Hi, we keep building one-off transfer stations for our customers' assembly lines, and I want one standard unit instead: a three-axis vacuum pick-and-place unit. It takes a small flat part off an upright nest, carries it along the line, turns it and pushes it straight into the next nest. Parts weigh up to 0.2 kg. Nests are up to 540 mm apart, plus a few centimetres for setting up, and that crossing should take no more than 0.6 s. We need 80 mm of straight travel into the nest, 270 degrees of turn on a radius of at least 150 mm, and up to 130 N of push at the part. Repeat within 0.1 mm. It runs two shifts in a clean, dry hall, behind the line's guard.

The machine bed brings eight M8 bolts up from below, in two rows 74 mm apart at a pitch of 200, and two 8 mm pins on the centreline, 400 apart. All motion and moving cables must stay within 1,250 mm along the line, 550 across and 500 high. One fitter has to lift it in, so 25 kg at most. Amplifiers, controller and vacuum source are in the cabinet: 200 V, 500 W of motors in total, 0.8 bar of vacuum through a 4 mm tube, M12 plugs for the leads.

We'll make about 50 a year for at least five years. Aim for 7,000 euros to build, without the cabinet. We are an ordinary machine builder: printers, welding bay, lathes, saws, press brake and mills in house, with outside firms for castings, mouldings, extrusions, laser cutting, grinding, plating, paint and anodising, and the usual catalogues for motion parts.

**Design reasoning**

## What the nests ask for

The part stands upright, so the cups face sideways and its weight acts in shear. I put the long axis (X) on the bed, the short axis (Y) across it, and a swing axis parallel to Y. Y then gives the straight push at any arm angle.

Strokes are 600 and 100 mm, for 540 and 80 plus setting room. The cups sit 169 mm from the swing axis, which is 228 above the bed; the hanging head clears the bed by 41.

The moving mass on X is about 11 kg. I limit X to 1 g with a part on the cups, which needs 11 × 9.81 = 108 N. At 1,500 mm/s, 540 mm takes 0.36 + 0.15 = 0.51 s.

## Main choices

| Choice | Taken | Alternative | Why it loses |
|---|---|---|---|
| X drive | 16 mm ball screw on a 200 W motor | Toothed belt, 100 mm a turn | 0.64 × 2π / 0.1 = 40 N rated and 119 N peak; it would need a reducer |
| X lead | 30 mm, 3,000 rpm | 20 mm | 1,000 mm/s at the motor's 3,000 rpm: 540 mm takes 0.54 + 0.10 = 0.64 s, over the 0.6 |
| Guides | One rail 42 wide, two runners | Two narrow rails | A second rail and seat to buy, cut and set parallel |
| Y motor | Folded under the slide | In line | With a coupling and even a motor 79 long about 107 mm wider: 575 across, over the 550 |
| Swing | 100 W motor, 20:1 ball reducer | Direct drive | 0.32 N m against 2.6 needed |
| X bed | Aluminium, 4.6 kg | Steel | 13.4 kg; the unit would pass 31 kg |

The X motor stays in line. The length, with the cable loop at the far end of travel, is about 1,110 mm, so folding it would buy nothing.

## Drives and guides

| Axis | Needed | Available |
|---|---|---|
| X | 108 N, plus about 30 for screw and rotor: over the rated thrust, but only in bursts | 2π × 0.64 × 0.9 / 0.03 = 121 N rated, 358 N peak |
| Y | 130 N push | 430 N rated through a 12 mm screw of lead 8 |
| Swing | about 0.010 kg m² × 175 rad/s² + 0.8 N m from weight and 1 g on X = 2.6 N m, plus the rotor's share | 0.32 × 20 × 0.8 = 5.1 N m rated, 15.2 peak |

The Y amplifier holds the thrust to 130 N while the cups approach the work.

With the arm upright, the push acts 379 mm above the X guide: 49 N m. If all 11 kg hung 200 mm out, that would add 22 N m. The pair of runners bears about 600 N m. On Y the lever runs from the cups to the screw, and the push gives 130 × 0.256 = 33 N m against about 300.

Each screw has a preloaded angular contact pair at its driven end and a floating bearing at the other, so it can grow with heat. Rail and runners lie against datum edges on one side, with 0.3 clear on the other. The nut's seat is 0.5 wider than the nut, which centres itself on the screw before its flange is tightened.

## Folding the Y motor away

Two 20-tooth 5M pulleys, 75 mm apart, put the motor under the overhanging end of Y. The joining plate is forked round it, with 1.5 mm at each side. The motor's plate slides on two pins. A jack screw sets 60 N in each belt span, and four screws in slots then clamp it.

## Turning and stopping

The reducer's own bearings carry the arm, which saves a separate bearing housing. A fixed second arm on the reducer's case holds one sleeved stop post, 84 mm from the axis. Half the arm and half the sleeve make 23 mm, so each side loses asin(23/84) = 15.9 degrees and 328 remain.

The same fixed arm carries the air pipe and the vacuum switch. From there the tube runs to a rotary elbow on the swing axis, so that it does not wind up.

## Holding and pushing the part

Four 16 mm cups with 15.2 mm of effective diameter hold 4 × 181 × 0.08 = 58 N, or 29 N in shear at a friction of 0.5. Full swing speed, weight, swing acceleration and 1 g on X together ask for less than 14 N.

The push bends the 30 × 9 arm. Its weakest section, through keyway and screw holes, is 17.0 wide: 130 × 161 / 230 = 91 MPa, if the arm took it alone. Aluminium 6061-T6 yields at about 240, but fatigue at these notches has yet to be worked out. The arm's bending alone lets the head give way by about 1.2 mm, a price for a light arm. The buyer must say whether the nests allow that; if not, the arm must be thicker.

## Materials and processes

| Pieces | Material | Process, and what it asks |
|---|---|---|
| Beds, side and top covers, X carriage | Aluminium 6063-T6 | Extruded; one section along the length, then sawing, milling and holes |
| End blocks, X motor bracket, plates, Y carriage, platform, swing bracket, arm, head | Aluminium 6061-T6 | Milled; inside corners with a cutter's radius |
| Pulleys | Aluminium 6061-T6 | Turned, then toothed |
| Belt cover | Steel DC01, 1.5 mm | Laser cut and folded |
| Connector tray | Galvanised steel DX51D | Laser cut and folded |
| Cable shelf, cable bracket, fixed arm | Steel S355 | Laser cut; the bracket folded |
| Hub, stop post | Steel C45 | Turned |
| Retainers, spacers | Steel 11SMnPb30 | Turned |
| Air pipe, cap, stems | Brass C360 | Turned, plated |

At 250 units an extrusion die pays. The X bed fills only 53% of its 116 × 35 outline, so nearly half of a solid bar would become chips. Castings would need the same bores and faces machined, plus patterns for few pieces.

Motors, reducer, rails, rolled screws, bearings, coupling, buffers, cups and fittings are bought.

## Leads that travel 600 mm

The moving leads and the air tube are bonded into a flat band that rolls beside the bed at a radius of 50, ten times the thickest lead. It needs no chain. One end is clamped on a shelf on the joining plate, the other in a tray with the M12 connectors. The swing's leads go on in a free loop to a bracket on the platform.

## Building and service

1. Press the pins into the bed; fit rail, runners and carriage.
2. Fit screw, drive end and side covers. Run the carriage close to the drive end and tighten the nut's screws from above.
3. Fit top cover, far block, coupling and motor.
4. Bolt the Y bed to the joining plate from below, then the plate to the carriage. Build up Y the same way.
5. Add belt drive, platform, swing drive, fixed arm and moving arm.
6. Fit the leads, set the encoder zeros and test for leaks.

Four screws free the belt cover. The screw's pulley is open on its outer side, so the slackened belt slides off.

## Check against the brief

| Target | Verdict |
|---|---|
| 0.2 kg part | Met for a part centred on the cups: under 14 N of 29 N in shear |
| 540 and 80 mm of travel | Met: 600 and 100 |
| Crossing in 0.6 s | 0.51 s of motion, if the screw may turn at 3,000 rpm with 773 mm between bearings: its critical speed is still to be calculated |
| 270 degrees, radius 150 | Met: 328 degrees, 169 mm |
| 130 N push | To be tested: the drive bears it and the arm doesn't yield, but the arm's fatigue, the soft cups and the reducer's output shaft and bearings (22 N m of tilt) are unproven. The reducer's maker must state its tilt limit; cups that fold call for a firm pad on the head |
| Repeat within 0.1 mm | To be tested. At 169 mm it leaves the swing 2 arcminutes, so the reducer must be ordered with less play |
| 1,250 × 550 × 500 | Met: about 1,110 × 468 × 415 through all strokes |
| 25 kg | Met: 22.6 kg |
| 200 V, 500 W | Met: 200 + 200 + 100 W |
| Bed, vacuum and plugs | Met: M8 grid, 4 mm tube, M12. Not yet for the 8 mm pins: both pin holes are round, so their distance must match the pins' closely, which the brief doesn't promise. One of the two must become a slot along the bed before release |
| Two shifts | To be tested: flexing life of band and free loop. Guides, screws, belt and reducer need a life sum at the line's cycle rate |
| 7,000 euros | Not costed: a priced parts list is due before release; extrusions, single rails, rolled screws, direct X drive and no cable chain serve it |

Weak spots:

- No motor has a brake. With power off, the loaded arm sinks slowly until it hangs or meets its stop. This is open: the swing motor needs a holding brake unless the buyer agrees to the sinking.
- The slots beside the top covers have no seals, so the unit suits only a clean, dry place.
- The hanging arm passes 15 mm from the belt cover at the end of the Y stroke, and 10 mm at the buffer. A full-speed run squeezes that buffer by 10.3, so the arm would strike the cover. The buffer must become longer, at the cost of some of the 5 mm of overtravel.

design.py (build123d, millimetres) builds the pieces and their assembly, and ends with product, the parts list, where each made piece names the folder of its shop programs. Its other words: bodies: what moves as one, the first standing still; joins: how the copies of a body hold; joints: a tree, each at 0 in the pose drawn; stops: copies that meet at the end of a range; couples: gears, screws, belts and cables; cables: drawn only; order: each copy with the way it comes from, and how far; show: about six seconds of the product at work; stands: false if it is held, hung or bolted down; mounted: what a wall, door or bench holds; yearly: how many are made in a year; spec: the ratings, loads, sizes and flows of such a product; drives: what moves each axis; tools: tool points with their payload; unit: two parts of one bought reducer or screw. Part 1 of 3:

FILE: design.py
"""Three-axis vacuum pick-and-place unit: two ball-screw slides and a swing arm with a suction head."""
from dataclasses import dataclass
from functools import cache
from math import asin, cos, degrees, pi, radians, sin, sqrt
from types import SimpleNamespace as Sizes

from build123d import *


# ---------------------------------------------------------------- screws and fits
PITCH = {3: 0.5, 4: 0.7, 5: 0.8, 6: 1, 8: 1.25}
CLEARANCE = {3: 3.4, 4: 4.5, 5: 5.5, 6: 6.6}
COUNTERBORE = {3: 6, 4: 8, 5: 9, 6: 11}
CAP_HEAD = {3: 5.5, 4: 7, 5: 8.5, 6: 10}  # ISO 4762
BUTTON_HEAD = {3: 5.7, 4: 7.6, 8: 14}  # ISO 7380
WASHER, LOCK_NUT = (9, 0.8), (4, 7, 3.2, 5)  # ISO 10673 and ISO 10511, M4
HEAD_SUNK = 0.4  # a cap head lies this far under its face
FINE_PITCH = 1  # locknuts, air pipe and sockets
LEAD_IN = 0.5
PILOT_PLAY = 0.03  # off the spigot
TUBE_GRIP, BEARING_PRESS, FLANGE_PRESS = 0.06, 0.006, 0.05  # interference on the diameter
PIN_SLOT = Sizes(l=1, play=0.04)  # the second dowel of a pair goes into a slot, this much longer and wider than itself
# Set screws, retainer screws and all screws on moving bodies go in with medium thread locker
PATCHED = "with thread lock patch DIN 267-28"  # screws that clamp sheet or plate thinner than themselves are bought so coated
UP, DOWN, FRONT, BACK, LEFT, RIGHT = (0, 0, 1), (0, 0, -1), (0, -1, 0), (0, 1, 0), (-1, 0, 0), (1, 0, 0)
SIDES = (-1, 1)
SQUARE, DIAGONAL = (0, 90, 180, 270), (45, 135, 225, 315)
CUT = Mode.SUBTRACT

# ---------------------------------------------------------------- the two slides
# Each slide has x across, y along from the drive end of its base, and z up from its mounting face.
X = Sizes(
    length=794, stroke=600, lead=30, axis=55, at=342,  # at: where the carriage stands
    half=58, foot=50, sill=5, groove=19.5,  # base, from outside
    floor=12, ledge=20, wall_in=43, wall_top=35, end_dowel=(38, 12),
    side_top=57.5, side_shoulder=51, side_flat=50, side_in=47.5,  # side cover
    top=82, top_half=25, eave=(35, 61),  # top cover
    cover_screw=4, cover_screw_at=(15.5, 7),
    block_half=60, block_notch=(33.5, 58), crown=(23, 80), end_screw=5, end_upper=(52.5, 47.5), end_lower=(51, 16.5),  # end blocks
    carriage=120, wing_half=51, wing_low=59, wing_top=88, body_half=46,
    boss=12, boss_half=24, boss_low=30, shoulder_bore=23,  # bearing housings
    rail_l=790, rail_holes=20, runner="MGW15H", runner_l=73.8, runner_body=57, runner_holes=35, runner_pitch=74,
    small_screw=4, nut_screw_l=12, retainer_screw_l=12,
    screw_d=16, journal=12, seat_d=10, seat=(-36, -18), locknut=(19, 8), locknut_at=-9.5,
    thrust=(12, 28, 8), floating=(10, 26, 8), floating_in=2, clip=(8, 16, 1), spacer_d=17,
    retainer_d=47, retainer_t=4, retainer_bore=24, retainer_circle=36, retainer_angles=SQUARE,
    nut_d=32, nut_l=45, flange_d=52, flange_t=9, flange_flats=34, nut_circle=42, recess=(54, 37, 12),
    passage=20, lube=(31.5, 8), buffer_d=16, buffer_at=(36, 47),
)
Y = Sizes(
    length=248, stroke=100, lead=8, axis=41.5, at=156,
    half=45, foot=42, sill=4, groove=12.5,
    floor=7.5, ledge=19, wall_in=35, wall_top=21, end_dowel=(39.5, 8.5),
    side_top=42, side_shoulder=37, side_flat=40, side_in=35,
    top=61, top_half=25, eave=(32, 50),
    cover_screw=3, cover_screw_at=(12, 4),
    block_half=45, block_notch=(26, 44), crown=(20.5, 61), end_screw=4, end_upper=(39, 37), end_lower=(35, 14.5),
    carriage=90, wing_half=48, wing_low=43, wing_top=64, body_half=34,
    boss=8, boss_half=18, boss_low=25, shoulder_bore=18,
    rail_l=240, rail_holes=6, runner="MGW15C", runner_l=54.8, runner_body=38, runner_holes=20, runner_pitch=55,
    small_screw=3, nut_screw_l=10, retainer_screw_l=10,
    screw_d=12, journal=10, seat_d=8, seat=(-40, -19), locknut=(16, 8), locknut_at=-10.5,
    thrust=(10, 22, 6), floating=(8, 22, 7), floating_in=1, clip=(6, 12, 0.7), spacer_d=14,
    retainer_d=38, retainer_t=3, retainer_bore=19, retainer_circle=29, retainer_angles=(20, 160, 200, 340), retainer_flats=32,
    nut_d=24, nut_l=32, flange_d=42, flange_t=8, flange_flats=26, nut_circle=33, recess=(44, 29, 8),
    passage=14, lube=(23.5, 6), buffer_d=15, buffer_at=(26.5, 32),
)
COVER_WALL, COVER_PLAY, COVER_END_PLAY, GROOVE_W = 2, 0.3, 0.4, 3.5
HOOK_IN, HOOK_W, HOOK_DEPTH = 7.5, 2.8, 3  # the side cover hooks into the base wall
BLOCK_T, BOSS_R = 10, 4
END_DOWEL = (4, 12)  # two set each end block true to the rail, half their length pressed into the base
# The buffers can give 15.7 (X) and 12.7 (Y) before metal meets; a run into them at full speed and peak thrust takes 12.7 and 10.3.
OVERTRAVEL, BUFFER_STUD, FLANGE_SUNK = 5, (4, 5), 1  # the nut's flange lies in a recess of the carriage
# Guides: one wide profile rail MGW15 with two preloaded runners. A pair bears about 600 N m (X) and 300 N m (Y) about each axis
RAIL = Sizes(w=42, h=9.5, rows=23, pitch=40, sink=(8, 4.5), screw_l=12, track=(21.5, 6.3), ball=3.2, shoulder=2.5)
RUNNER = Sizes(w=60, top=16, under=3.4, gap=0.8, rows=45, thread=4.2, screw_l=8, grip=4.3, lip=(34, 3))
CHANNEL_HALF, BALL_PLAY = 31, 0.02  # room for the runners; in the ball tracks
SEAT_PLAY = 0.3  # rail and runners lie against a datum edge at -x of their seats, and the other edge stands this far clear
RAIL_SEAT, RUNNER_SEAT = [(-w / 2, w / 2 + SEAT_PLAY) for w in (RAIL.w, RUNNER.w)]
RETAINER_SPIGOT, RETAINER_GAP = 1.3, 0.3  # the gap leaves the screws their pull on the outer rings
RING_PLAY = 0.3  # end play of the oil ring
NUT_HOLE_ANGLES = (30, 150, 210, 330)
NUT_FLOAT = 0.5  # the nut's seat is this much wider than the nut, which centres itself on the screw and is held by its flange
MOUNT_HALF, MOUNT_PITCH, MOUNT_ROWS, MOUNT_DOWEL = 37, 200, 4, 8  # M8 from below, out of the host machine
for s in (X, Y):
    s.runner_top = s.floor + RUNNER.top
    s.recess_depth = s.flange_t + FLANGE_SUNK
    s.under = s.top - COVER_WALL
    s.thrust_end = s.boss + RETAINER_GAP - RETAINER_SPIGOT
    s.thrust_start = s.thrust_end - 2 * s.thrust[2]
    s.floating_at = s.length - s.boss + s.floating_in
    s.buffer_l = (s.length - s.stroke - s.carriage) / 2 - OVERTRAVEL
    s.home = (s.length - s.stroke) / 2
    s.range = [s.home - s.at - OVERTRAVEL, s.home + s.stroke - s.at + OVERTRAVEL]  # from buffer to buffer

# X carriage: the top cover passes through a window in it
WINDOW_TOP, WINDOW_LOW, CORE_TOP, CORE_STEP, CORE_FOOT = (26, 83.5), (37.5, 59), (22.5, 78.5), (29, 66), 31.5
TABLE_HOLES = (45, 51)
TABLE_DOWEL = 6
# Y carriage: open on top, with a hump over the nut
TROUGH_HALF, TROUGH_FLOOR, HUMP = 35, 48.5, (23.5, 57.5)
RISER_W, RISER_H, RISER_PITCH, RISER_DOWEL = 10, 10, 70, 4
RISER_SLOT_DEPTH = 7  # in the underside of the platform
RISER_X = Y.wing_half - RISER_W / 2

# X motor bracket and adapter
BRACKET_T, BRACKET_TOP, BRACKET_R = 17, 86, (10, 30)
NECK_HALF, NECK_LOW, NECK_TOP, NECK_END, NECK_BLEND = 35, 26, 69, -40, 4
POCKET_HALF, POCKET_BACK, POCKET_FLOOR, POCKET_R = 29, -9, 35, 7.5
FLANGE_W, FLANGE_T, FLANGE_BORE = 80, 12, 36
ADAPTER_T, ADAPTER_HOLE, ADAPTER_DOWEL_DROP, ADAPTER_SPARE_DROP = 16, 34.5, 18, 26
ADAPTER_BORE, ADAPTER_SPIGOT = 40, 2.5
TIE_BOLT = (26, 9.5)  # two more bolts under the neck
FLANGE_Y = NECK_END - FLANGE_T
X_MOTOR_Y = FLANGE_Y - ADAPTER_T
COUPLING = Sizes(d=32, hub=11, jaws=12, start=-52, screw_off=11, slit=1.5)

# Servo motors. 200 W: 60 flange, pilot 50 h7, 70 circle, shaft 14 x 30. 100 W: 40 flange, pilot 30, 46 circle, shaft 8 x 25.
BIG = Sizes(w=60, flange=8, pilot=(50, 3), circle=70, hole=5.8, shaft=(14, 30), notch=11, cap=24, bevel=16, rotor=30, mounts=DIAGONAL,
            screws=[(a * x, b * y) for x, y in ((16, 26.5), (26.5, 16)) for a in SIDES for b in SIDES], head=5, plug_h=14, plugs=((-14, 7, 20), (-10, 14, 21)))
SMALL = Sizes(w=40, flange=5, pilot=(30, 2.5), circle=46, hole=4.5, shaft=(8, 25), notch=8.5, cap=20, bevel=5, rotor=18, mounts=DIAGONAL[1::2],
              screws=[(16, 16), (-16, -16)], head=4.5, plug_h=13, plugs=((-9, 9, 17), (-9, 13, 18)))
X_MOTOR_L, Y_MOTOR_L, SWING_MOTOR_L = 79, 116, 83  # from the flange to the end of the encoder cap
MOTOR_KEY, SCREW_KEY = (5, 5, 25, 9), (2, -36, -20, 4.8)  # width, from, to, height from the axis; the second is DIN 6885 A, in the Y screw
KEY_PLAY = 0.3  # over a key

# Belt drive of Y: 5M teeth, 1:1
BELT_PITCH, BELT_TEETH, BELT_W, BELT_BACK, PULLEY_TEETH = 5, 50, 10, 1.6, 20
CENTRES = (BELT_TEETH - PULLEY_TEETH) * BELT_PITCH / 2
PULLEY = Sizes(d=30.7, groove=3.2, depth=2.2, tip=0.5, hub_d=26, hub=7, flange_d=36, flange=1, face=11, seat_d=24, seat=2, ring=1.5)
PULLEY_Y = Y.seat[1]
Y_MOTOR_Z = Y.axis - CENTRES
BELT_PLATE_T, LOCKNUT_HOLE = 8, 24
# The plate with the motor slides on two pins. A jack screw pushes the upper pin down, to 60 N in each span, and four screws in slots then clamp the plate
BELT_SLOT, BELT_PLATE_BOLTS = 3, (26, (22, 52))
GUIDE_PIN = Sizes(d=4, l=12, at=(12, 57.5), slot=(4.1, 7), jack_y=-6, jack_l=6)
CASE = Sizes(half=38, low=-67, top=68, depth=34, t=1.5, r=1.5, seam=0.2, screws=(36, -52), screw_in=4.5,
             play=0.15, end_play=0.4)  # the long walls spring over the plate, whose paint they touch
Y_BLOCK_TOP = (34, 66)

# Joining plate between the slides, in the frame of the X carriage
JOIN = Sizes(left=-158, right=56, half=60, t=12, corner=9, notch_half=31.5, notch_end=-72, r=8.5)
Y_START = -188  # drive end of the Y base from the middle of X
Y_BOLTS, Y_BOLT_HALF, Y_DOWELS = (-140, -58, 32), 37.5, (-30, 25)  # from below

# Swing platform, from the middle of its underside over the Y carriage
PLATFORM = Sizes(t=10, left=-148, neck_half=35, neck_end=-94, r=3.5, notch_r=4, spare=(16, 9))
HEAD_SEAT = PLATFORM.t - 5 - HEAD_SUNK  # under the heads of its M5 screws
SWING_HEIGHT = 54  # swing axis over the platform's underside
UPRIGHT_T, ACCESS_D = 14, 4.5
UPRIGHT_BOLTS, UPRIGHT_BORE = 15, 26
GUSSET = Sizes(t=10, l=50, h=38, flat=15, toe=10, holes=((7, 30), (41, 5)))
ANCHOR = Sizes(t=3, r=3, left=-47, w=36, h=54, reach=47, screws=(-25, -16), clip_z=30, spare=(-32, 14), ties=(20, 35))

# Swing drive: z runs outboard along the axis from the motor's face, y is up or along the arm
REDUCER = Sizes(d=65, flange_d=68, flange=8, l=52, pilot=(40, 3), boss=(36, 5), rear_circle=56, front_circle=52,
                ratio=20, sleeve=(18, 3.5), collar=15, shaft=12, shaft_end=107, key=(4, 80, 105, 7.5))
INPUT_CLAMP = Sizes(d=24, l=7, screw_off=7, seat=3, slit=1)  # slit collar on the input sleeve
ACCESS_TILT = degrees(asin(INPUT_CLAMP.screw_off / PLATFORM.neck_half))  # the key hole leads from the top of the bracket to the collar's screw
REDUCER_ANGLES = (30, 150, 210, 330)
REDUCER_END = UPRIGHT_T + REDUCER.l
HUB = Sizes(d=32, start=77, l=22, circle=23, set_at=7, keyway=7.8)
ARM = Sizes(w=30, t=9, l=181, r=3, angle=34)
ARM_KEYWAY = REDUCER.key[0] + 0.1  # clears the end of the key: the hub takes the torque, and four screws pass it to the arm
ARM_Z = HUB.start + HUB.l
ROOT_T, ROOT_PORT = 14, 7
HEAD = Sizes(start=155, l=32, w=32, t=25, bevel=4, plugs=(162, 176), screw_half=9, gallery=14,
             rows=(160, 178), stem_half=9)  # the stems' pitch suits the cups
HEAD_MID = sum(HEAD.rows) / 2
AIR_BORE, PORT_THREAD, PORT_DEPTH, TUBE = 2.5, 3.5, 5, (4, 2.5)  # ports M5, tube 4 x 2.5
STEM = Sizes(af=8, hex=4, d=5, l=9, neck=(3.2, 10.5), barb=4, tip=12, bore=1.5, stud=7, relief=(3.9, 2), port=8.5, gland=(5.5, 1.6))
CUP = Sizes(d=16, neck=8, l=8, lip=3.5)  # at 0.8 bar of vacuum four hold 58 N, or 29 N in shear; the payload pulls 10.3 N at full swing speed
CORD = 1  # of the O-rings, each squeezed to 0.8
FITTING = Sizes(af=8, hex=3, d=9, knee=13, reach=15, socket=9, straight=14, rotary=17)
MAST = Sizes(t=5, angle=23, l=118, root=30, tip=22, post_at=84, pipe_at=108)
MAST_SCREW_ANGLES = range(0, 360, 60)
PIPE = Sizes(d=14, l=48, spigot=10, cap_l=35, chamfer=1.5,
             spigot_l=24, nose=(7.8, 11), groove=(6.4, 1.5), relief=(8.4, 2), flats=(12, 10))
# The O-ring stands 8.4 across, clear of the thread's 9 core, and a cone leads it into the seal bore.
CAP = Sizes(port=25, turn=20,
            thread=9.5, cone=(12, 13.5), bore=8, depth=20)
ELBOW_TURN = (-42, -55)  # of the outboard and the inboard elbow
SWITCH = Sizes(d=11, off=15, front=-17, back=8, tail=13)  # vacuum switch, from its port
POST = Sizes(d=12, l=24, barb=(9.2, 1.5),
             core=8, screw=8, screw_l=16, flats=(10, 6))
SLEEVE = Sizes(d=16, l=15)  # of urethane: it lies in the plane of the arm, and ends the swing both ways
SWING_GAP, STOP_ANGLE = ARM.angle + MAST.angle, degrees(asin((ARM.w + SLEEVE.d) / 2 / MAST.post_at))
ARM.range = [round(STOP_ANGLE - SWING_GAP, 1), round(360 - STOP_ANGLE - SWING_GAP, 1)]

# Harness
LEAD_D, THIN_LEAD_D, SWITCH_LEAD_D, ENTRY_DEPTH = 5, 4, 3, 3
EARTH = Sizes(y=362, high_x=-60, d=2.5, lug=(8, 0.8), barrel=(4, 5, 12))  # lugs on the X base, the joining plate and the platform
# The moving leads lie side by side in one flat band, from +x: signals, the air tube, then power. It rolls at a radius of 50, ten times the thickest lead.
BAND = {"y encoder": LEAD_D, "swing encoder": THIN_LEAD_D, "switch": SWITCH_LEAD_D, "air": TUBE[0], "swing power": THIN_LEAD_D, "swing earth": EARTH.d, "y power": LEAD_D, "y earth": EARTH.d}
BAND_X, BAND_GAP, LOOP_END = -92, 0.5, 716  # its middle; between its leads; where it starts to turn
CLAMP = Sizes(l=56, w=12, h=8, pitch=46, m=4, leads=list(BAND))  # at each end of the rolling loop
CLIP = Sizes(l=36, w=8, h=7, pitch=28, m=3, leads=list(BAND)[1:6])  # on the cable bracket
BELLY = Sizes(aside=-12, drop=74, out=7, way=(-0.35, 0.85, 0.4))  # of the free loop, from the clip; its leads are clamped with 145 free between clip and shelf
SHELF = Sizes(t=3, legs=(-128, -62), w=12, screw_y=53, clamp_y=126)  # carries the moving end, in the frame of the joining plate
TRAY = Sizes(t=1.5, r=1.5, outer=-146, start=386, end=597, wall=26, clamp_y=585, stud_l=16)  # carries the fixed end and the sockets
SOCKET = Sizes(first=400, pitch=22, z=14, thread=12, out=14, af=14, hex=4, l=20, nut=3, mouth=(8.4, 9), pin=(1, 6), pin_circle=5, entries=(-2, 3.5))  # M12 x 1, IEC 61076-2
PANEL = ["x encoder", "x power", "y encoder", "swing encoder", "switch", "air", "swing power", "y power"]
X_LEADS = (-72, -65)  # encoder and power lead of X, along the foot of the base


# ---------------------------------------------------------------- features
@dataclass
class Holes:
    """Like holes: their mouths, and the way that they look out of the piece."""
    at: list
    out: tuple
    d: float
    depth: float
    kind: str = "drilled"  # or tapped, reamed, seat, slot
    through: bool = False
    pilot: float = 0  # depth of the tap drill
    sink: tuple = (0, 0)  # counterbore: diameter, depth
    cone: float = 0  # countersink or lead-in, across its mouth
    along: tuple = None  # the way that a slot lies

    def places(self, proud=0):
        """Where a screw's head bears, or a pin stands."""
        return [Plane(Vector(p) + Vector(self.out) * (proud - self.sink[1]), z_dir=self.out).location for p in self.at]


def tapped(at, out, m, depth, through=False, pilot=None):
    return Holes(at, out, m, depth, "tapped", through, 0 if through else pilot or depth + 3 * PITCH[m])


def clear(at, out, m, depth, sunk=False):
    return Holes(at, out, CLEARANCE[m], depth, through=True, sink=(COUNTERBORE[m], m + HEAD_SUNK) if sunk else (0, 0))


def reamed(at, out, d, depth, through=False):
    return Holes(at, out, d, depth, "reamed", through)


def hole_and_slot(at, out, d, depth, through=False):
    """For two dowels that stand in another piece: the slot points at the hole, and takes up the error in their distance."""
    along = tuple((Vector(at[1]) - Vector(at[0])).normalized())
    return reamed(at[:1], out, d, depth, through), Holes(at[1:], out, d + PIN_SLOT.play, depth, "slot", through, along=along)


def slot_mouth(h):
    with BuildSketch(Plane(h.at[0], x_dir=h.along, z_dir=h.out)) as slot:
        SlotCenterToCenter(PIN_SLOT.l, h.d)
    return slot.sketch


def seat(at, out, d, depth, through=False):
    return Holes([at], out, d, depth, "seat", through, cone=d + 2 * LEAD_IN)


def entry(at, out, d):
    """Where a cable goes into a plug or box."""
    return Holes([at], out, d + 0.2, ENTRY_DEPTH)


def bore(*groups):
    """Cuts groups of holes into the part that is being built."""
    below = dict(align=(Align.CENTER, Align.CENTER, Align.MAX), mode=Mode.SUBTRACT)
    for h in groups:
        if h.kind == "slot":
            extrude(slot_mouth(h), h.depth, dir=-Vector(h.out), mode=CUT)
            continue
        with Locations(*h.places(h.sink[1])):
            Cylinder(h.d / 2, h.depth, **below)
            if h.pilot:
                Cylinder((h.d - PITCH[h.d]) / 2, h.pilot, **below)
            if h.sink[0]:
                Cylinder(h.sink[0] / 2, h.sink[1], **below)
            if h.cone:
                Cone(h.d / 2, h.cone / 2, (h.cone - h.d) / 2, **below)


def every(groups):
    return vars(groups).values()


def outline(corners, plane=Plane.XY):
    """A sketch through corners (x, y) or (x, y, radius)."""
    if sum(a[0] * b[1] - b[0] * a[1] for a, b in zip(corners, corners[1:] + corners[:1])) < 0:
        corners = corners[::-1]
    with BuildSketch(plane) as sketch:
        Polygon(*[c[:2] for c in corners], align=None)
        for x, y, *radius in corners:
            if radius:
                fillet(sketch.vertices().sort_by_distance((x, y, 0))[0], radius[0])
    return sketch.sketch


def mirrored(half):
    return [*half, *((-x, *rest) for x, *rest in reversed(half) if x)]


def corners(x0, x1, y0, y1, r=0):
    return [(x, y, r) if r else (x, y) for x, y in ((x0, y0), (x1, y0), (x1, y1), (x0, y1))]


def ring(d, angles, z=0):
    return [(d / 2 * cos(radians(a)), d / 2 * sin(radians(a)), z) for a in angles]


def across(y):
    return Plane.XZ.offset(-y)


def along_y(points, y0, y1, mode=Mode.ADD):
    extrude(outline(points, across(y0)), y1 - y0, dir=BACK, mode=mode)


def along_z(points, z0, z1, mode=Mode.ADD):
    extrude(outline(points, Plane.XY.offset(z0)), z1 - z0, dir=UP, mode=mode)


def turned(profile, mode=Mode.ADD):
    """Revolves (radius, z) corners about z."""
    revolve(outline(profile, Plane.XZ), Axis.Z, mode=mode)


def rod(d, start, end, mode=Mode.ADD):
    way = Vector(end) - Vector(start)
    with Locations(Plane(start, z_dir=way).location):
        Cylinder(d / 2, way.length, align=(Align.CENTER, Align.CENTER, Align.MIN), mode=mode)


def disc(d, z0, z1, mode=Mode.ADD):
    rod(d, (0, 0, z0), (0, 0, z1), mode)


def hexagon(af, z0, z1, mode=Mode.ADD):
    along_z([p[:2] for p in ring(2 * af / sqrt(3), range(0, 360, 60))], z0, z1, mode)


# ---------------------------------------------------------------- slides: base, covers, guide
def base_section(s):
    wall, hook = s.half - COVER_WALL - COVER_PLAY, s.half - HOOK_IN
    return mirrored([(s.foot, 0), (s.foot, s.sill), (s.half, s.sill), (s.half, s.groove), (wall, s.groove), (wall, s.wall_top),
                     (hook + HOOK_W, s.wall_top), (hook + HOOK_W, s.wall_top - HOOK_DEPTH), (hook, s.wall_top - HOOK_DEPTH), (hook, s.wall_top),
                     (s.wall_in, s.wall_top), (s.wall_in, s.ledge), (CHANNEL_HALF, s.ledge), (CHANNEL_HALF, s.floor + RAIL.shoulder)])


def rail_seat(s):
    return corners(*RAIL_SEAT, s.floor, s.floor + RAIL.shoulder)


def spread(count, pitch, middle=0):
    return [middle + (k - (count - 1) / 2) * pitch for k in range(count)]


def pair(xz, y):
    return [(side * xz[0], y, xz[1]) for side in SIDES]


END_THREAD = 12  # in the ends of bases and side covers


def rail_screws(s, middle, z):
    return [(side * RAIL.rows / 2, y, z) for side in SIDES for y in spread(s.rail_holes, RAIL.pitch, middle)]


def end_dowels(s, y, out):
    d, length = END_DOWEL
    return Holes(pair(s.end_dowel, y), out, d, length / 2 + 1, "reamed", cone=d + LEAD_IN)


def base_holes(s):
    holes = Sizes(
        rail=tapped(rail_screws(s, s.length / 2, s.floor), UP, 4, s.floor, True),
        drive_end=tapped(pair(s.end_lower, 0), FRONT, s.end_screw, END_THREAD), drive_dowels=end_dowels(s, 0, FRONT),
        far_end=tapped(pair(s.end_lower, s.length), BACK, s.end_screw, END_THREAD), far_dowels=end_dowels(s, s.length, BACK))
    if s is X:
        holes.mount = tapped([(side * MOUNT_HALF, y, s.ledge) for side in SIDES for y in spread(MOUNT_ROWS, MOUNT_PITCH, s.length / 2)], UP, 8, s.ledge, True)
        holes.dowels = reamed([(0, y, s.floor) for y in spread(2, 2 * MOUNT_PITCH, s.length / 2)], UP, MOUNT_DOWEL, s.floor, True)
        holes.ties = tapped(pair(TIE_BOLT, 0), FRONT, 5, END_THREAD)
        holes.side = tapped([(-s.half, y, SOCKET.z) for y in (EARTH.y, *tray_screws())], LEFT, 4, 9)
    else:
        holes.mount = tapped([(side * Y_BOLT_HALF, x - Y_START, 0) for side in SIDES for x in Y_BOLTS], DOWN, 5, 11)
        holes.dowels, holes.slot = hole_and_slot([(0, x - Y_START, s.floor) for x in Y_DOWELS], UP, TABLE_DOWEL, s.floor, True)
    return holes


def base(s):
    with BuildPart() as part:
        along_y(base_section(s), 0, s.length)
        along_y(rail_seat(s), 0, s.length, CUT)
        bore(*every(base_holes(s)))
    return part.part


def side_cover_section(s):
    inner, hook = s.half - COVER_WALL, s.half - HOOK_IN + (HOOK_W - COVER_WALL) / 2
    low, leg, port_low = s.groove + GROOVE_W, s.wall_top + COVER_PLAY, s.end_upper[1] - s.end_screw
    tip = s.wall_top - HOOK_DEPTH + 2 * COVER_PLAY
    return [(s.half, low), (s.half, s.side_shoulder), (s.side_flat, s.side_top), (s.side_in, s.side_top), (s.side_in, port_low),
            (inner, port_low), (inner, leg + COVER_WALL), (hook, leg + COVER_WALL), (hook, tip), (hook + COVER_WALL, tip),
            (hook + COVER_WALL, leg), (inner, leg), (inner, low)]


def side_cover_holes(s):
    x, z = s.end_upper
    return Sizes(front=tapped([(x, -s.length / 2, z)], FRONT, s.end_screw, END_THREAD), back=tapped([(x, s.length / 2, z)], BACK, s.end_screw, END_THREAD))


def side_cover(s):
    with BuildPart() as part:
        along_y(side_cover_section(s), -s.length / 2, s.length / 2)
        bore(*every(side_cover_holes(s)))
    return part.part


def top_cover_section(s):
    x, z = s.eave
    inner_top = s.top_half + (x - s.top_half) * COVER_WALL / (s.top - z) - 1.1 * COVER_WALL
    return mirrored([(s.top_half, s.top, 3), (x, z), (x - 1.1 * COVER_WALL, z), (inner_top, s.under, 1)])


def top_cover_holes(s):
    x, y = s.cover_screw_at
    return clear([(side * x, end, s.top) for end in (y, s.length - y) for side in SIDES], UP, s.cover_screw, COVER_WALL)


def top_cover(s):
    with BuildPart() as part:
        along_y(top_cover_section(s), COVER_END_PLAY, s.length - COVER_END_PLAY)
        bore(top_cover_holes(s))
    return part.part


def rail_holes(s):
    return Holes(rail_screws(s, 0, RAIL.h), UP, CLEARANCE[4], RAIL.h, through=True, sink=RAIL.sink)


def rail(s):
    """Bought, with its holes within 0.2 of their places; z = 0 is its seat, as for the runner."""
    half, end, c = RAIL.w / 2, s.rail_l / 2, LEAD_IN
    with BuildPart() as part:
        along_y(mirrored([(half - c, 0), (half, c), (half, RAIL.h - c), (half - c, RAIL.h)]), -end, end)
        for a, b in zip(pair(RAIL.track, -end), pair(RAIL.track, end)):
            rod(RAIL.ball, a, b, CUT)
        bore(rail_holes(s))
    return part.part


def runner_screws(s, middle, z):
    return [(side * RUNNER.rows / 2, y, z) for side in SIDES for y in spread(2, s.runner_holes, middle)]


def runner_holes(s):
    return Holes(runner_screws(s, 0, RUNNER.top), UP, 4, RUNNER.thread)


def runner(s):
    """Bought, with return caps, seals and oil pads. Its loaded balls are drawn as two beads, without their preload"""
    r, half, c, end = RUNNER, RUNNER.w / 2, LEAD_IN, s.runner_body / 2
    slot = [(RAIL.w / 2 + r.gap, RAIL.h + r.gap), (RAIL.w / 2 + r.gap, r.under)]
    with BuildPart() as part:
        along_y(mirrored([*slot, (half - c, r.under), (half - c, r.top - c)]), -s.runner_l / 2, s.runner_l / 2)
        along_y(mirrored([*slot, (half, r.under), (half, r.top - c), (half - c, r.top)]), -end, end)
        for a, b in zip(pair(RAIL.track, -end), pair(RAIL.track, end)):
            rod(RAIL.ball - 2 * BALL_PLAY, a, b)
        bore(runner_holes(s))
    return part.part


# ---------------------------------------------------------------- slides: carriages
def carriage_underside(s):
    outer, low, step = RUNNER.lip[0], s.runner_top - RUNNER.lip[1], s.wall_top + 2
    over_the_wall = [(outer, step), (s.body_half, step)] if s.body_half > outer else []
    return [(outer, low), *over_the_wall, (s.body_half, s.wing_low), (s.wing_half, s.wing_low), (s.wing_half, s.wing_top)]


def runner_seat(s):
    """The runners lie between two lips."""
    return corners(*RUNNER_SEAT, s.runner_top - RUNNER.lip[1], s.runner_top)


def nut_recess(s):
    w, h, r = s.recess
    return corners(-w / 2, w / 2, s.axis - h / 2, s.axis + h / 2, r)


def window_section():
    return mirrored([WINDOW_TOP, WINDOW_LOW, (CORE_FOOT, WINDOW_LOW[1]), CORE_STEP, (CORE_TOP[0], CORE_STEP[1]), CORE_TOP])


def carriage_holes(s):
    end, floor, head = s.carriage / 2, s.recess_depth - s.carriage / 2, s.runner_top + RUNNER.grip
    heads = [p for y in spread(2, s.runner_pitch) for p in runner_screws(s, y, head)]
    nut_seat = s.nut_d + NUT_FLOAT
    holes = Sizes(
        nut=Holes([(0, floor, s.axis)], FRONT, nut_seat, s.nut_l + s.lube[1] + RING_PLAY, cone=nut_seat + 2 * LEAD_IN),  # the oil ring is shut in behind the nut
        passage=Holes([(0, end, s.axis)], BACK, s.passage, end - floor - s.nut_l, through=True),
        nut_screws=tapped([(x, floor, s.axis + z) for x, z, _ in ring(s.nut_circle, NUT_HOLE_ANGLES)], FRONT, s.small_screw, 2.5 * s.small_screw),
        wells=Holes([(x, y, s.wing_top) for x, y, _ in heads], UP, COUNTERBORE[4], s.wing_top - head),
        runners=clear(heads, UP, 4, RUNNER.grip))
    if s is X:
        holes.table = tapped([(a * TABLE_HOLES[0], b * TABLE_HOLES[1], s.wing_top) for a in SIDES for b in SIDES], UP, 6, 14)
        holes.dowels = reamed([(side * TABLE_HOLES[0], 0, s.wing_top) for side in SIDES], UP, TABLE_DOWEL, 11)
    else:
        holes.table = tapped([(a * RISER_X, b * RISER_PITCH / 2, s.wing_top) for a in SIDES for b in SIDES], UP, 5, 12.5)
        holes.dowels = reamed([(side * RISER_X, 0, s.wing_top) for side in SIDES], UP, RISER_DOWEL, 9)
    return holes


def make_x_carriage():
    with BuildPart() as part:
        along_y(mirrored(carriage_underside(X)), -X.carriage / 2, X.carriage / 2)
        along_y(runner_seat(X), -X.carriage / 2, X.carriage / 2, CUT)
        along_y(window_section(), -X.carriage / 2, X.carriage / 2, CUT)
        along_y(nut_recess(X), -X.carriage / 2, X.recess_depth - X.carriage / 2, CUT)
        bore(*every(carriage_holes(X)))
    return part.part


def make_y_carriage():
    trough = [(TROUGH_HALF, Y.wing_top), (TROUGH_HALF, TROUGH_FLOOR), (HUMP[0], TROUGH_FLOOR), HUMP]
    with BuildPart() as part:
        along_y(mirrored(carriage_underside(Y) + trough), -Y.carriage / 2, Y.carriage / 2)
        along_y(runner_seat(Y), -Y.carriage / 2, Y.carriage / 2, CUT)
        along_y(nut_recess(Y), -Y.carriage / 2, Y.recess_depth - Y.carriage / 2, CUT)
        bore(*every(carriage_holes(Y)))
    return part.part


# ---------------------------------------------------------------- slides: end blocks
def boss_section(s):
    return corners(-s.boss_half, s.boss_half, s.boss_low, s.under, BOSS_R)


def block_holes(s, thickness):
    """What every end block has; y = 0 is the face on the base, and the boss points to +y."""
    (x, y), pins = s.cover_screw_at, end_dowels(s, 0, BACK)
    hole, slot = hole_and_slot(pins.at, pins.out, pins.d, pins.depth)
    return Sizes(
        ends=clear(pair(s.end_lower, -thickness) + pair(s.end_upper, -thickness), FRONT, s.end_screw, thickness, True),
        dowels=hole, slot=slot,
        cover=tapped([(side * x, y, s.under) for side in SIDES], UP, s.cover_screw, 7.5),
        buffers=tapped(pair(s.buffer_at, 0), BACK, BUFFER_STUD[0], BUFFER_STUD[1] + 1.2, pilot=7.5))


def drive_block_holes(s, thickness):
    holes = block_holes(s, thickness)
    holes.bearings = seat((0, s.boss, s.axis), BACK, s.thrust[1], s.boss - s.thrust_start)
    holes.shoulder = Holes([(0, s.thrust_start, s.axis)], BACK, s.shoulder_bore, s.thrust_start - s.locknut_at, through=True)
    holes.retainer = tapped([(x, s.boss, s.axis + z) for x, z, _ in ring(s.retainer_circle, s.retainer_angles)], BACK, s.small_screw, s.retainer_screw_l - s.retainer_t + 1.5)
    return holes


def far_block_section(s):
    x, z = s.block_notch
    return mirrored([(s.block_half, s.sill, 3), (s.block_half, s.side_shoulder, 4), (s.side_flat + 1, z, 3), (x, z, 5.5), (*s.crown, 2)])


def far_block_holes(s):
    holes = block_holes(s, BLOCK_T)
    holes.bearing = seat((0, s.boss, s.axis), BACK, s.floating[1], s.floating_in + s.floating[2] + 5)
    return holes


def far_block(s):
    with BuildPart() as part:
        along_y(far_block_section(s), -BLOCK_T, 0)
        along_y(boss_section(s), 0, s.boss)
        bore(*every(far_block_holes(s)))
    return part.part


def bracket_section():
    return mirrored([(X.block_half, X.sill, BRACKET_R[0]), (X.block_half, BRACKET_TOP, BRACKET_R[1])])


def bracket_pocket():
    return corners(-POCKET_HALF, POCKET_HALF, NECK_END, POCKET_BACK, POCKET_R)


def motor_bracket_holes():
    holes = drive_block_holes(X, BRACKET_T)
    holes.ties = clear(pair(TIE_BOLT, 0), BACK, 5, BRACKET_T)
    holes.register = seat((0, FLANGE_Y, X.axis), FRONT, *BIG.pilot)
    holes.adapter = tapped(pair((ADAPTER_HOLE, X.axis), FLANGE_Y), FRONT, 5, 11)
    holes.dowel = reamed([(ADAPTER_HOLE, FLANGE_Y, X.axis - ADAPTER_DOWEL_DROP)], FRONT, 4, 9)
    return holes


def make_x_motor_bracket():
    half, slot = FLANGE_W / 2, FLANGE_BORE / 2
    with BuildPart() as part:
        along_y(bracket_section(), -BRACKET_T, 0)
        along_y(boss_section(X), 0, X.boss)
        along_y(corners(-half, half, NECK_LOW, NECK_TOP), NECK_END, -BRACKET_T)
        for side in SIDES:  # the neck's sides blend into plate and flange
            along_z(corners(*sorted((side * NECK_HALF, side * X.half)), NECK_END, -BRACKET_T, NECK_BLEND), NECK_LOW, NECK_TOP, CUT)
        along_y(corners(-half, half, X.axis - half, X.axis + half, 2), FLANGE_Y, NECK_END)
        along_z(bracket_pocket(), POCKET_FLOOR, X.axis + half, CUT)
        rod(FLANGE_BORE, (0, FLANGE_Y, X.axis), (0, NECK_END, X.axis), CUT)
        along_y(corners(-slot, slot, X.axis, X.axis + half), FLANGE_Y, NECK_END, CUT)  # a key reaches the coupling here
        bore(*every(motor_bracket_holes()))
    return part.part


def y_block_section():
    return mirrored([(Y.block_half, Y.sill, 3), (Y.block_half, Y.block_notch[1], 6), (*Y_BLOCK_TOP, 4)])


def belt_plate_bolts(y):
    return [p for z in BELT_PLATE_BOLTS[1] for p in pair((BELT_PLATE_BOLTS[0], z), y)]


def upright_slot(x, z, width, y):
    """Sketch of a slot in which the belt plate is set."""
    with BuildSketch(across(y)) as slot:
        with Locations((x, z)):
            SlotCenterToCenter(BELT_SLOT, width, rotation=90)
    return slot.sketch


def y_drive_block_holes():
    holes, pin, top = drive_block_holes(Y, BLOCK_T), GUIDE_PIN, Y_BLOCK_TOP[1]
    holes.plate = tapped(belt_plate_bolts(0), BACK, 4, BLOCK_T, True)
    holes.jack = tapped([(0, pin.jack_y, top)], UP, 4, top - pin.at[1] - pin.d / 2, True)
    return holes


def make_y_drive_block():
    with BuildPart() as part:
        along_y(y_block_section(), -BLOCK_T, 0)
        along_y(boss_section(Y), 0, Y.boss)
        for z in GUIDE_PIN.at:
            extrude(upright_slot(0, z, GUIDE_PIN.slot[0], -BLOCK_T), GUIDE_PIN.slot[1], dir=BACK, mode=CUT)
        bore(*every(y_drive_block_holes()))
    return part.part


def adapter_holes():
    return Sizes(
        pilot=seat((0, 0, 0), DOWN, BIG.pilot[0], BIG.pilot[1] + 1),
        bore=Holes([(0, 0, ADAPTER_T + ADAPTER_SPIGOT)], UP, ADAPTER_BORE, ADAPTER_T + ADAPTER_SPIGOT, through=True),
        motor=tapped(ring(BIG.circle, DIAGONAL), DOWN, 5, ADAPTER_T, True),
        bolts=clear([(side * ADAPTER_HOLE, 0, 0) for side in SIDES], DOWN, 5, ADAPTER_T, True),
        spare=tapped([(ADAPTER_HOLE, ADAPTER_SPARE_DROP, 0)], DOWN, 3, 6),
        dowel=reamed([(ADAPTER_HOLE, ADAPTER_DOWEL_DROP, ADAPTER_T)], UP, 4, ADAPTER_T, True))


def make_adapter_plate():
    with BuildPart() as part:
        along_z(corners(-FLANGE_W / 2, FLANGE_W / 2, -FLANGE_W / 2, FLANGE_W / 2, 1), 0, ADAPTER_T)
        disc(BIG.pilot[0] - PILOT_PLAY, ADAPTER_T, ADAPTER_T + ADAPTER_SPIGOT)
        chamfer(part.faces().sort_by(Axis.Z)[-1].edges(), LEAD_IN)
        bore(*every(adapter_holes()))
    return part.part


def buffer(s):
    with BuildPart() as part:
        disc(s.buffer_d, 0, s.buffer_l)
        fillet(part.faces().sort_by(Axis.Z)[-1].edges(), 2)
        disc(BUFFER_STUD[0], -BUFFER_STUD[1], 0)
    return part.part


# ---------------------------------------------------------------- slides: screws and their bearings (z along the slide)
def key_outline():
    width, start, end, height = SCREW_KEY
    with BuildSketch(Plane.YZ.offset(height - width)) as sketch:
        with Locations((0, (start + end) / 2)):
            SlotOverall(end - start, width, rotation=90)
    return sketch.sketch


def make_screw_key():
    with BuildPart() as part:
        extrude(key_outline(), SCREW_KEY[0], dir=RIGHT)
    return part.part


def ball_screw(s):
    """Bought with its ends machined; the ball track is left plain"""
    start, shoulder = s.seat
    groove = s.floating_at + s.floating[2]
    end, c, tight = groove + 3, LEAD_IN, (s.floating[0] + BEARING_PRESS) / 2
    with BuildPart() as part:
        turned([(0, start), (s.seat_d / 2 - c, start), (s.seat_d / 2, start + c), (s.seat_d / 2, shoulder), (s.journal / 2 - c, shoulder), (s.journal / 2, shoulder + c),
                (s.journal / 2, s.thrust_end), (s.screw_d / 2, s.thrust_end), (s.screw_d / 2, s.floating_at), (tight, s.floating_at),
                (tight, groove), (s.clip[0] / 2, groove), (s.clip[0] / 2, groove + s.clip[2] + 0.05), (s.floating[0] / 2, groove + s.clip[2] + 0.05),
                (s.floating[0] / 2, end - c), (s.floating[0] / 2 - c, end), (0, end)])
        if s is Y:
            extrude(key_outline(), SCREW_KEY[0], dir=RIGHT, mode=CUT)
    return part.part


def nut_holes(s):
    return clear(ring(s.nut_circle, NUT_HOLE_ANGLES, -s.flange_t), DOWN, s.small_screw, s.flange_t, True)


def ball_nut(s):
    with BuildPart() as part:
        with BuildSketch():
            Circle(s.flange_d / 2)
            Rectangle(s.flange_d + 1, s.flange_flats, mode=Mode.INTERSECT)
        extrude(amount=-s.flange_t)
        disc(s.nut_d - PILOT_PLAY, 0, s.nut_l)
        chamfer(part.faces().sort_by(Axis.Z)[-1].edges(), LEAD_IN)
        disc(s.screw_d + 0.1, -s.flange_t, s.nut_l, CUT)
        bore(nut_holes(s))
    return part.part


def lube_ring(s):
    with BuildPart() as part:
        disc(s.lube[0], 0, s.lube[1])
        disc(s.screw_d + 0.1, 0, s.lube[1], CUT)
    return part.part


@cache
def bearing_ring(size, inner):
    """One ring of a sealed angular contact bearing; the row of balls is drawn as a bead on the inner ring, the two seals with the outer."""
    d, outside, w = size
    middle, ball = (d + outside) / 4, (outside - d) * 0.28
    with BuildPart() as part:
        if inner:
            turned(corners(d / 2, middle - 0.33 * ball, 0, w))
        else:
            turned(corners(middle + 0.33 * ball, outside / 2, 0, w))
            for z in (0.3, w - 1):
                turned(corners(middle - 0.33 * ball + 0.05, outside / 2, z, z + 0.7))
        with Locations((0, 0, w / 2)):
            Torus(middle, ball / 2 + (0 if inner else 0.04), mode=Mode.ADD if inner else CUT)
    return part.part


def sealed_ring(size, inner):
    """One ring of a sealed deep-groove bearing; balls and seals are drawn with the outer ring."""
    d, outside, w = size
    land, inside = d / 2 + 0.16 * (outside - d), outside / 2 - 0.16 * (outside - d)
    with BuildPart() as part:
        if inner:
            turned(corners(d / 2, land, 0, w))
        else:
            turned([(land + 0.05, 0.3), (inside, 0.3), (inside, 0), (outside / 2, 0), (outside / 2, w), (inside, w), (inside, w - 0.3), (land + 0.05, w - 0.3)])
    return part.part


def retainer_holes(s):
    m = s.small_screw
    return Holes(ring(s.retainer_circle, s.retainer_angles, s.retainer_t), UP, CLEARANCE[m], s.retainer_t, through=True, cone=2.24 * m)


def retainer_profile(s):
    r, spigot, inner, c = s.retainer_d / 2, (s.thrust[1] - 0.1) / 2, s.retainer_bore / 2, 0.3
    return [(inner, -RETAINER_SPIGOT), (spigot - c, -RETAINER_SPIGOT), (spigot, c - RETAINER_SPIGOT), (spigot, 0), (r - c, 0), (r, c), (r, s.retainer_t), (inner, s.retainer_t)]


def retainer(s):
    with BuildPart() as part:
        turned(retainer_profile(s))
        if s is Y:  # it passes between the runners and the top cover
            along_z(corners(-s.retainer_d, s.retainer_d, -s.retainer_flats / 2, s.retainer_flats / 2), -RETAINER_SPIGOT, s.retainer_t, Mode.INTERSECT)
        bore(retainer_holes(s))
    return part.part


def locknut_screw(s):
    af, height = s.locknut
    return Holes([(0, -af / 2, height / 2)], FRONT, 3, (af - s.journal) / 2)


def locknut(s):
    """Square, as sold with ball screw supports; a set screw locks it."""
    af, height = s.locknut
    with BuildPart() as part:
        along_z(corners(-af / 2, af / 2, -af / 2, af / 2), 0, height)
        turned(corners(s.journal / 2, 0.62 * af, 0, height), Mode.INTERSECT)
        rod(3, (0, -af / 2, height / 2), (0, 0, height / 2), CUT)
    return part.part


def spacer_size(s):
    return s.journal + 0.05, s.spacer_d, s.thrust_start - s.locknut_at


def spacer(s):
    inner, outer, length = spacer_size(s)
    with BuildPart() as part:
        turned(corners(inner / 2, outer / 2, 0, length))
    return part.part


def coupling_screw():
    return Holes([(COUPLING.screw_off, -COUPLING.d / 2, COUPLING.hub / 2)], FRONT, CLEARANCE[3], COUPLING.d / 2, sink=(6, COUPLING.d / 2 - 5))


def jaws(d, angles, span, z0, z1, mode=Mode.ADD):
    for a in angles:
        revolve(outline(corners(d / 2, COUPLING.d / 2, z0, z1), Plane.XZ.rotated((0, 0, a - span / 2))), Axis.Z, span, mode=mode)


def coupling_hub(shaft, keyed, jaws_up):
    c = COUPLING
    with BuildPart() as part:
        disc(c.d, 0, c.hub)
        jaws(20, (90, 270) if jaws_up else (30, 330), 30, *((c.hub, c.hub + c.jaws - 1) if jaws_up else (1 - c.jaws, 0)))
        disc(shaft, 0, c.hub, CUT)
        along_z(corners(0, c.d, -c.slit / 2, c.slit / 2), 0, c.hub, CUT)
        if keyed:
            along_z(corners(-MOTOR_KEY[3] - KEY_PLAY, 0, -MOTOR_KEY[0] / 2, MOTOR_KEY[0] / 2), 0, c.hub, CUT)
        bore(coupling_screw())
        rod(3, (c.screw_off, 0, c.hub / 2), (c.screw_off, c.d / 2, c.hub / 2), CUT)
    return part.part


def make_coupling_spider():
    c = COUPLING
    with BuildPart() as part:
        turned(corners(8, c.d / 2 - 0.5, 0, c.jaws))
        jaws(20, (90, 270, 30, 330), 30, 0, c.jaws, CUT)
    return part.part


# ---------------------------------------------------------------- servo motors (z = 0 is the flange's face, the plugs look to +y)
def motor_holes(m):
    return Holes(ring(m.circle, m.mounts, -m.flange), DOWN, m.hole, m.flange, through=True)


def motor_flange(m):
    with BuildPart() as part:
        along_z(corners(-m.w / 2, m.w / 2, -m.w / 2, m.w / 2, m.w / 20), -m.flange, 0)
        disc(m.pilot[0] - PILOT_PLAY, 0, m.pilot[1])
        chamfer(part.faces().sort_by(Axis.Z)[-1].edges(), LEAD_IN)
        disc(m.pilot[0] - 6, 1, m.pilot[1], CUT)
        disc(m.shaft[0] + 1.06, -m.flange, 1, CUT)
        bore(motor_holes(m))
    return part.part


def cap_screws(m, length):
    return [(x, y, m.cap - length - 2) for x, y in m.screws]


def plug_spans(m, length):
    """Encoder plug and power plug: from x, to x, from z, to z."""
    (*encoder, l0), (*power, l1) = m.plugs
    return (*encoder, 3 - length, 3 + l0 - length), (*power, 5 + l0 - length, 5 + l0 + l1 - length)


def plug_entries(m, length):
    """Of the encoder lead and the power lead."""
    encoder, power = plug_spans(m, length)
    middle, top = (m.w + m.plug_h) / 2, m.w / 2 + m.plug_h
    if m is SMALL:
        return [entry((-3, top, z1 - 5), BACK, THIN_LEAD_D) for *_, z1 in (encoder, power)]
    if length == X_MOTOR_L:
        return [entry((encoder[0], middle, sum(encoder[2:]) / 2), LEFT, LEAD_D), entry((10.5, middle - 1, power[2]), DOWN, LEAD_D)]
    return [entry((0, top, (z0 + z1) / 2), BACK, LEAD_D) for *_, z0, z1 in (encoder, power)]


def motor_case(m, length):
    half, seam = m.w / 2, m.cap - length
    octagon = mirrored([(half - m.bevel, 0.5 - half, 3), (half - 0.5, m.bevel - half, 3), (half - 0.5, half - m.bevel, 3), (half - m.bevel, half - 0.5, 3)])
    with BuildPart() as part:
        along_z(corners(-half, half, -half, half, m.w / 20), seam, -m.flange)
        along_z(octagon, -length, seam)  # encoder cap
        chamfer(part.faces().sort_by(Axis.Z)[0].edges(), 1)
        with BuildSketch():  # room for the mounting screws
            with Locations(*ring(m.w * sqrt(2), m.mounts)):
                RectangleRounded(2 * m.notch, 2 * m.notch, m.notch / 2)
        extrude(amount=-length, mode=CUT)
        for x, y, z in cap_screws(m, length):
            rod(m.head + 1.5, (x, y, -length), (x, y, z), CUT)
            rod(m.head + 1, (x, y, z), (x, y, seam + 2))
        for x0, x1, z0, z1 in plug_spans(m, length):
            along_z(corners(x0, x1, half - 2, half + m.plug_h, 3), z0, z1)
        bore(*plug_entries(m, length))
        turned([(0, -m.flange), (m.rotor / 2 + 0.4, -m.flange), (m.rotor / 2 + 0.4, seam + 8), (m.shaft[0] / 2 + 0.03, seam + 8), (m.shaft[0] / 2 + 0.03, seam - 4),
                (m.rotor / 2, seam - 4), (m.rotor / 2, 4 - length), (0, 4 - length)], CUT)
    return part.part


def motor_rotor(m, length):
    """Shaft, magnets and encoder disc."""
    r, seam, tip = m.shaft[0] / 2, m.cap - length, m.shaft[1]
    with BuildPart() as part:
        turned([(0, tip), (r - LEAD_IN, tip), (r, tip - LEAD_IN), (r, 1), (r + 0.5, 1), (r + 0.5, -m.flange - 0.05), (r + 3, -m.flange - 0.05), (r + 3, -m.flange - 5),
                (m.rotor / 2, -m.flange - 5), (m.rotor / 2, seam + 13), (r + 3, seam + 13), (r + 3, seam + 8.05), (r, seam + 8.05), (r, seam - 8),
                (m.rotor / 2 - 1, seam - 8), (m.rotor / 2 - 1, seam - 9), (0, seam - 9)])
        if m is BIG:
            width, start, end, height = MOTOR_KEY
            along_z(corners(-height, 0, -width / 2, width / 2), start, end)
    return part.part


def motor_screw_head(m):
    """One of the motor's own screws, which hold its encoder cap; the head only"""
    with BuildPart() as part:
        disc(m.head, -2, 0)
        fillet(part.faces().sort_by(Axis.Z)[0].edges(), 1)
        hexagon(2, -2, -0.8, CUT)
    return part.part


# ---------------------------------------------------------------- belt drive
def belt_plate_section():
    side, end = CASE.t + CASE.play, CASE.t + CASE.end_play
    return corners(side - CASE.half, CASE.half - side, CASE.low + end, CASE.top - end, 3)


def case_screws(side, x):
    return [(side * x, -CASE.screw_in, z) for z in CASE.screws]

def belt_plate_holes():
    edge = CASE.half - CASE.t - CASE.play
    return Sizes(
        pilot=seat((0, 0, Y_MOTOR_Z), BACK, BIG.pilot[0], BELT_PLATE_T, True),
        motor=tapped([(x, 0, Y_MOTOR_Z + z) for x, z, _ in ring(BIG.circle, DIAGONAL)], BACK, 5, BELT_PLATE_T, True),
        pins=reamed([(0, 0, z) for z in GUIDE_PIN.at], BACK, GUIDE_PIN.d, BELT_PLATE_T, True),
        locknut=Holes([(0, -BELT_PLATE_T, Y.axis)], FRONT, LOCKNUT_HOLE, BELT_PLATE_T, through=True),
        left=tapped(case_screws(-1, edge), LEFT, 3, 5.3, pilot=6.5), right=tapped(case_screws(1, edge), RIGHT, 3, 5.3, pilot=6.5))


def make_belt_plate():
    with BuildPart() as part:
        along_y(belt_plate_section(), -BELT_PLATE_T, 0)
        for x, y, z in belt_plate_bolts(-BELT_PLATE_T):
            extrude(upright_slot(x, z, CLEARANCE[4], y), BELT_PLATE_T, dir=BACK, mode=CUT)
        bore(*every(belt_plate_holes()))
    return part.part


def tray_section(low, high):
    """Across the belt cover's lid and two of its walls."""
    c, lid = CASE, -CASE.depth
    return [(low, 0), (low, lid, c.r + c.t), (high, lid, c.r + c.t), (high, 0), (high - c.t, 0), (high - c.t, lid + c.t, c.r), (low + c.t, lid + c.t, c.r), (low + c.t, 0)]


def belt_cover_holes():
    return Sizes(left=clear(case_screws(-1, CASE.half), LEFT, 3, CASE.t), right=clear(case_screws(1, CASE.half), RIGHT, 3, CASE.t))


def make_belt_cover():
    c, bend = CASE, CASE.r + CASE.t
    with BuildPart() as part:
        along_z(tray_section(-c.half, c.half), c.low + bend, c.top - bend)
        extrude(outline([(y, z, *r) for z, y, *r in tray_section(c.low, c.top)], Plane.YZ), c.half - bend, both=True)
        for x0, x1 in ((-c.half, c.t - c.half), (c.half - c.t, c.half)):  # the long walls run on and close the corners
            along_z(corners(x0, x1, bend + 1 - c.depth, 0), c.low, c.top)
        for z0, z1 in ((c.low, c.low + c.t), (c.top - c.t, c.top)):
            along_z(corners(c.t + c.seam - c.half, c.half - c.t - c.seam, bend + 1 - c.depth, 0), z0, z1)
        bore(*every(belt_cover_holes()))
    return part.part


TEETH_FROM = PULLEY.hub + PULLEY.flange
TEETH_TO = TEETH_FROM + PULLEY.face
GROOVE_CIRCLE = PULLEY.d - 2 * PULLEY.depth + PULLEY.groove
PULLEY_KEYS = {BIG.shaft[0]: MOTOR_KEY, Y.seat_d: SCREW_KEY}


def pulley_profile(shaft):
    """The motor's pulley has a seat for a second flange; the screw's is open, so that the belt slides off it."""
    p, r = PULLEY, (PULLEY.seat_d + FLANGE_PRESS) / 2
    body = [(p.hub_d / 2, 0), (p.hub_d / 2, p.hub), (p.flange_d / 2, p.hub), (p.flange_d / 2, TEETH_FROM), (p.d / 2, TEETH_FROM), (p.d / 2, TEETH_TO)]
    return body + [(r, TEETH_TO), (r, TEETH_TO + p.seat - 0.3), (r - 0.3, TEETH_TO + p.seat)] if shaft == BIG.shaft[0] else body


def pulley_set_screw(shaft):
    return tapped([(PULLEY.hub_d / 2, 0, PULLEY.hub / 2)], RIGHT, 4, PULLEY.hub_d / 2 - shaft / 2 + 1, True)


def pulley_teeth():
    """For an HTD 5M belt (ISO 13050): round grooves, and rounded tips that clear the roots of the belt's teeth."""
    with BuildSketch(Plane.XY.offset(TEETH_FROM)) as teeth:
        Circle(PULLEY.d / 2)
        with PolarLocations(GROOVE_CIRCLE / 2, PULLEY_TEETH):
            Circle(PULLEY.groove / 2, mode=CUT)
        fillet(teeth.vertices(), PULLEY.tip)
    return teeth.sketch


def pulley(shaft):
    p, profile, (width, *_, height) = PULLEY, pulley_profile(shaft), PULLEY_KEYS[shaft]
    length = profile[-1][1]
    with BuildPart() as part:
        turned([(0, 0), *profile, (0, length)])
        disc(p.flange_d, TEETH_FROM, TEETH_TO, CUT)
        extrude(pulley_teeth(), p.face, dir=UP)
        bore(seat((0, 0, 0), DOWN, shaft, length, True), pulley_set_screw(shaft))
        along_z(corners(0, height + KEY_PLAY, -width / 2, width / 2), 0, length, CUT)
    return part.part


def make_pulley_flange():
    with BuildPart() as part:
        turned(corners(PULLEY.seat_d / 2, PULLEY.flange_d / 2, 0, PULLEY.ring))
    return part.part


def make_belt():
    """Its teeth are drawn on the two free spans only"""
    inner = PULLEY.d + 0.06
    with BuildPart() as part:
        with BuildSketch():
            SlotCenterToCenter(CENTRES, inner + 2 * BELT_BACK, rotation=90)
            SlotCenterToCenter(CENTRES, inner, rotation=90, mode=CUT)
            with GridLocations(inner - 1, BELT_PITCH, 2, 9):
                Circle(1.5)
        extrude(amount=BELT_W)
    return part.part


# ---------------------------------------------------------------- joining plate, platform, swing mount
def joining_plate_outline():
    j, c = JOIN, JOIN.corner
    half = [(j.notch_end, j.notch_half, j.r), (j.left, j.notch_half, 2), (j.left, j.half - c), (j.left + c, j.half), (j.right - c, j.half), (j.right, j.half - c)]
    return half + [(x, -y, *r) for x, y, *r in reversed(half)]  # forked round the Y motor


def joining_plate_holes():
    t = JOIN.t
    hole, slot = hole_and_slot([(side * TABLE_HOLES[0], 0, t) for side in SIDES], UP, TABLE_DOWEL, t, True)
    return Sizes(
        table=clear([(a * TABLE_HOLES[0], b * TABLE_HOLES[1], t) for a in SIDES for b in SIDES], UP, 6, t, True),
        table_dowel=hole, table_slot=slot,
        slide=clear([(x, side * Y_BOLT_HALF, 0) for side in SIDES for x in Y_BOLTS], DOWN, 5, t, True),
        slide_dowels=reamed([(x, 0, t) for x in Y_DOWELS], UP, TABLE_DOWEL, t, True),
        harness=tapped([(x, SHELF.screw_y, t) for x in (*SHELF.legs, BAND_X + lanes(CLAMP)["y earth"])], UP, 4, t, True))


def make_joining_plate():
    with BuildPart() as part:
        along_z(joining_plate_outline(), 0, JOIN.t)
        bore(*every(joining_plate_holes()))
    return part.part


def riser_holes():
    return Sizes(bolts=clear([(x, 0, RISER_H) for x in spread(2, RISER_PITCH)], UP, 5, RISER_H), dowel=reamed([(0, 0, RISER_H)], UP, RISER_DOWEL, RISER_H, True))


def make_riser():
    with BuildPart() as part:
        along_z(corners(-Y.carriage / 2, Y.carriage / 2, -RISER_W / 2, RISER_W / 2), 0, RISER_H)
        bore(*every(riser_holes()))
    return part.part


def platform_outline():
    p = PLATFORM
    half = [(p.left, p.neck_half), (p.neck_end, p.neck_half, p.r), (p.neck_end, Y.wing_half, 1), (Y.carriage / 2, Y.wing_half, 1)]
    return half + [(x, -y, *r) for x, y, *r in reversed(half)]


def platform_holes():
    p = PLATFORM
    (x, z), pins = GUSSET.holes[1], [(0, side * RISER_X, 0) for side in SIDES]
    return Sizes(
        table=clear([(x, side * RISER_X, HEAD_SEAT) for side in SIDES for x in spread(2, RISER_PITCH)], UP, 5, HEAD_SEAT),
        dowels=reamed(pins, DOWN, RISER_DOWEL, p.t, True), slot=hole_and_slot(pins, DOWN, RISER_DOWEL, RISER_SLOT_DEPTH)[1],
        spare=tapped([(p.spare[0], side * p.spare[1], p.t) for side in SIDES], UP, 3, p.t, True),
        upright=clear([(p.left + UPRIGHT_T / 2, side * UPRIGHT_BOLTS, 0) for side in SIDES], DOWN, 5, p.t, True),
        front=tapped([(p.left + x, -p.neck_half, z)], FRONT, 5, 13), back=tapped([(p.left + x, p.neck_half, z)], BACK, 5, 13),
        anchor=tapped([(x, Y.wing_half, p.t / 2) for x in (*ANCHOR.screws, EARTH.high_x)], BACK, 4, 9))


def platform_notches():
    """Seats for the screw heads, open to the edge, where a counterbore would leave too thin a wall."""
    r = COUNTERBORE[5] / 2
    return [corners(x - r, x + r, *sorted((side * (RISER_X - r), side * (Y.wing_half + r))), PLATFORM.notch_r) for side in SIDES for x in spread(2, RISER_PITCH)]


def make_platform():
    with BuildPart() as part:
        along_z(platform_outline(), 0, PLATFORM.t)
        for notch in platform_notches():
            along_z(notch, HEAD_SEAT, PLATFORM.t, CUT)
        bore(*every(platform_holes()))
    return part.part


def reducer_bracket_holes():
    half, foot, t = PLATFORM.neck_half, PLATFORM.t - SWING_HEIGHT, UPRIGHT_T
    (x, z), key = GUSSET.holes[0], ring(2, [90 + ACCESS_TILT])[0]
    return Sizes(
        motor_pilot=seat((0, 0, 0), DOWN, SMALL.pilot[0], SMALL.pilot[1] + 0.5),
        reducer_pilot=seat((0, 0, t), UP, REDUCER.pilot[0], REDUCER.pilot[1] + 0.5),
        bore=Holes([(0, 0, t)], UP, UPRIGHT_BORE, t, through=True),
        motor=tapped(ring(SMALL.circle, [a + 90 for a in SMALL.mounts]), DOWN, 4, 8.5, pilot=10),
        reducer=clear(ring(REDUCER.rear_circle, REDUCER_ANGLES), DOWN, 4, t, True),
        access=Holes([(key[0], half + key[1], t / 2)], key, ACCESS_D, half - INPUT_CLAMP.screw_off, through=True),
        foot=tapped([(side * UPRIGHT_BOLTS, foot, t / 2) for side in SIDES], FRONT, 5, 13),
        left=tapped([(-half, z - SWING_HEIGHT, t - x)], LEFT, 5, 13), right=tapped([(half, z - SWING_HEIGHT, t - x)], RIGHT, 5, 13))


def make_reducer_bracket():
    half = PLATFORM.neck_half
    with BuildPart() as part:
        with BuildSketch():
            Circle(half)
            Rectangle(2 * half, SWING_HEIGHT - PLATFORM.t, align=(Align.CENTER, Align.MAX))
        extrude(amount=UPRIGHT_T)
        bore(*every(reducer_bracket_holes()))
    return part.part


def gusset_holes(hand):
    return clear([(x, hand * y, GUSSET.t) for x, y in GUSSET.holes], UP, 5, GUSSET.t, True)
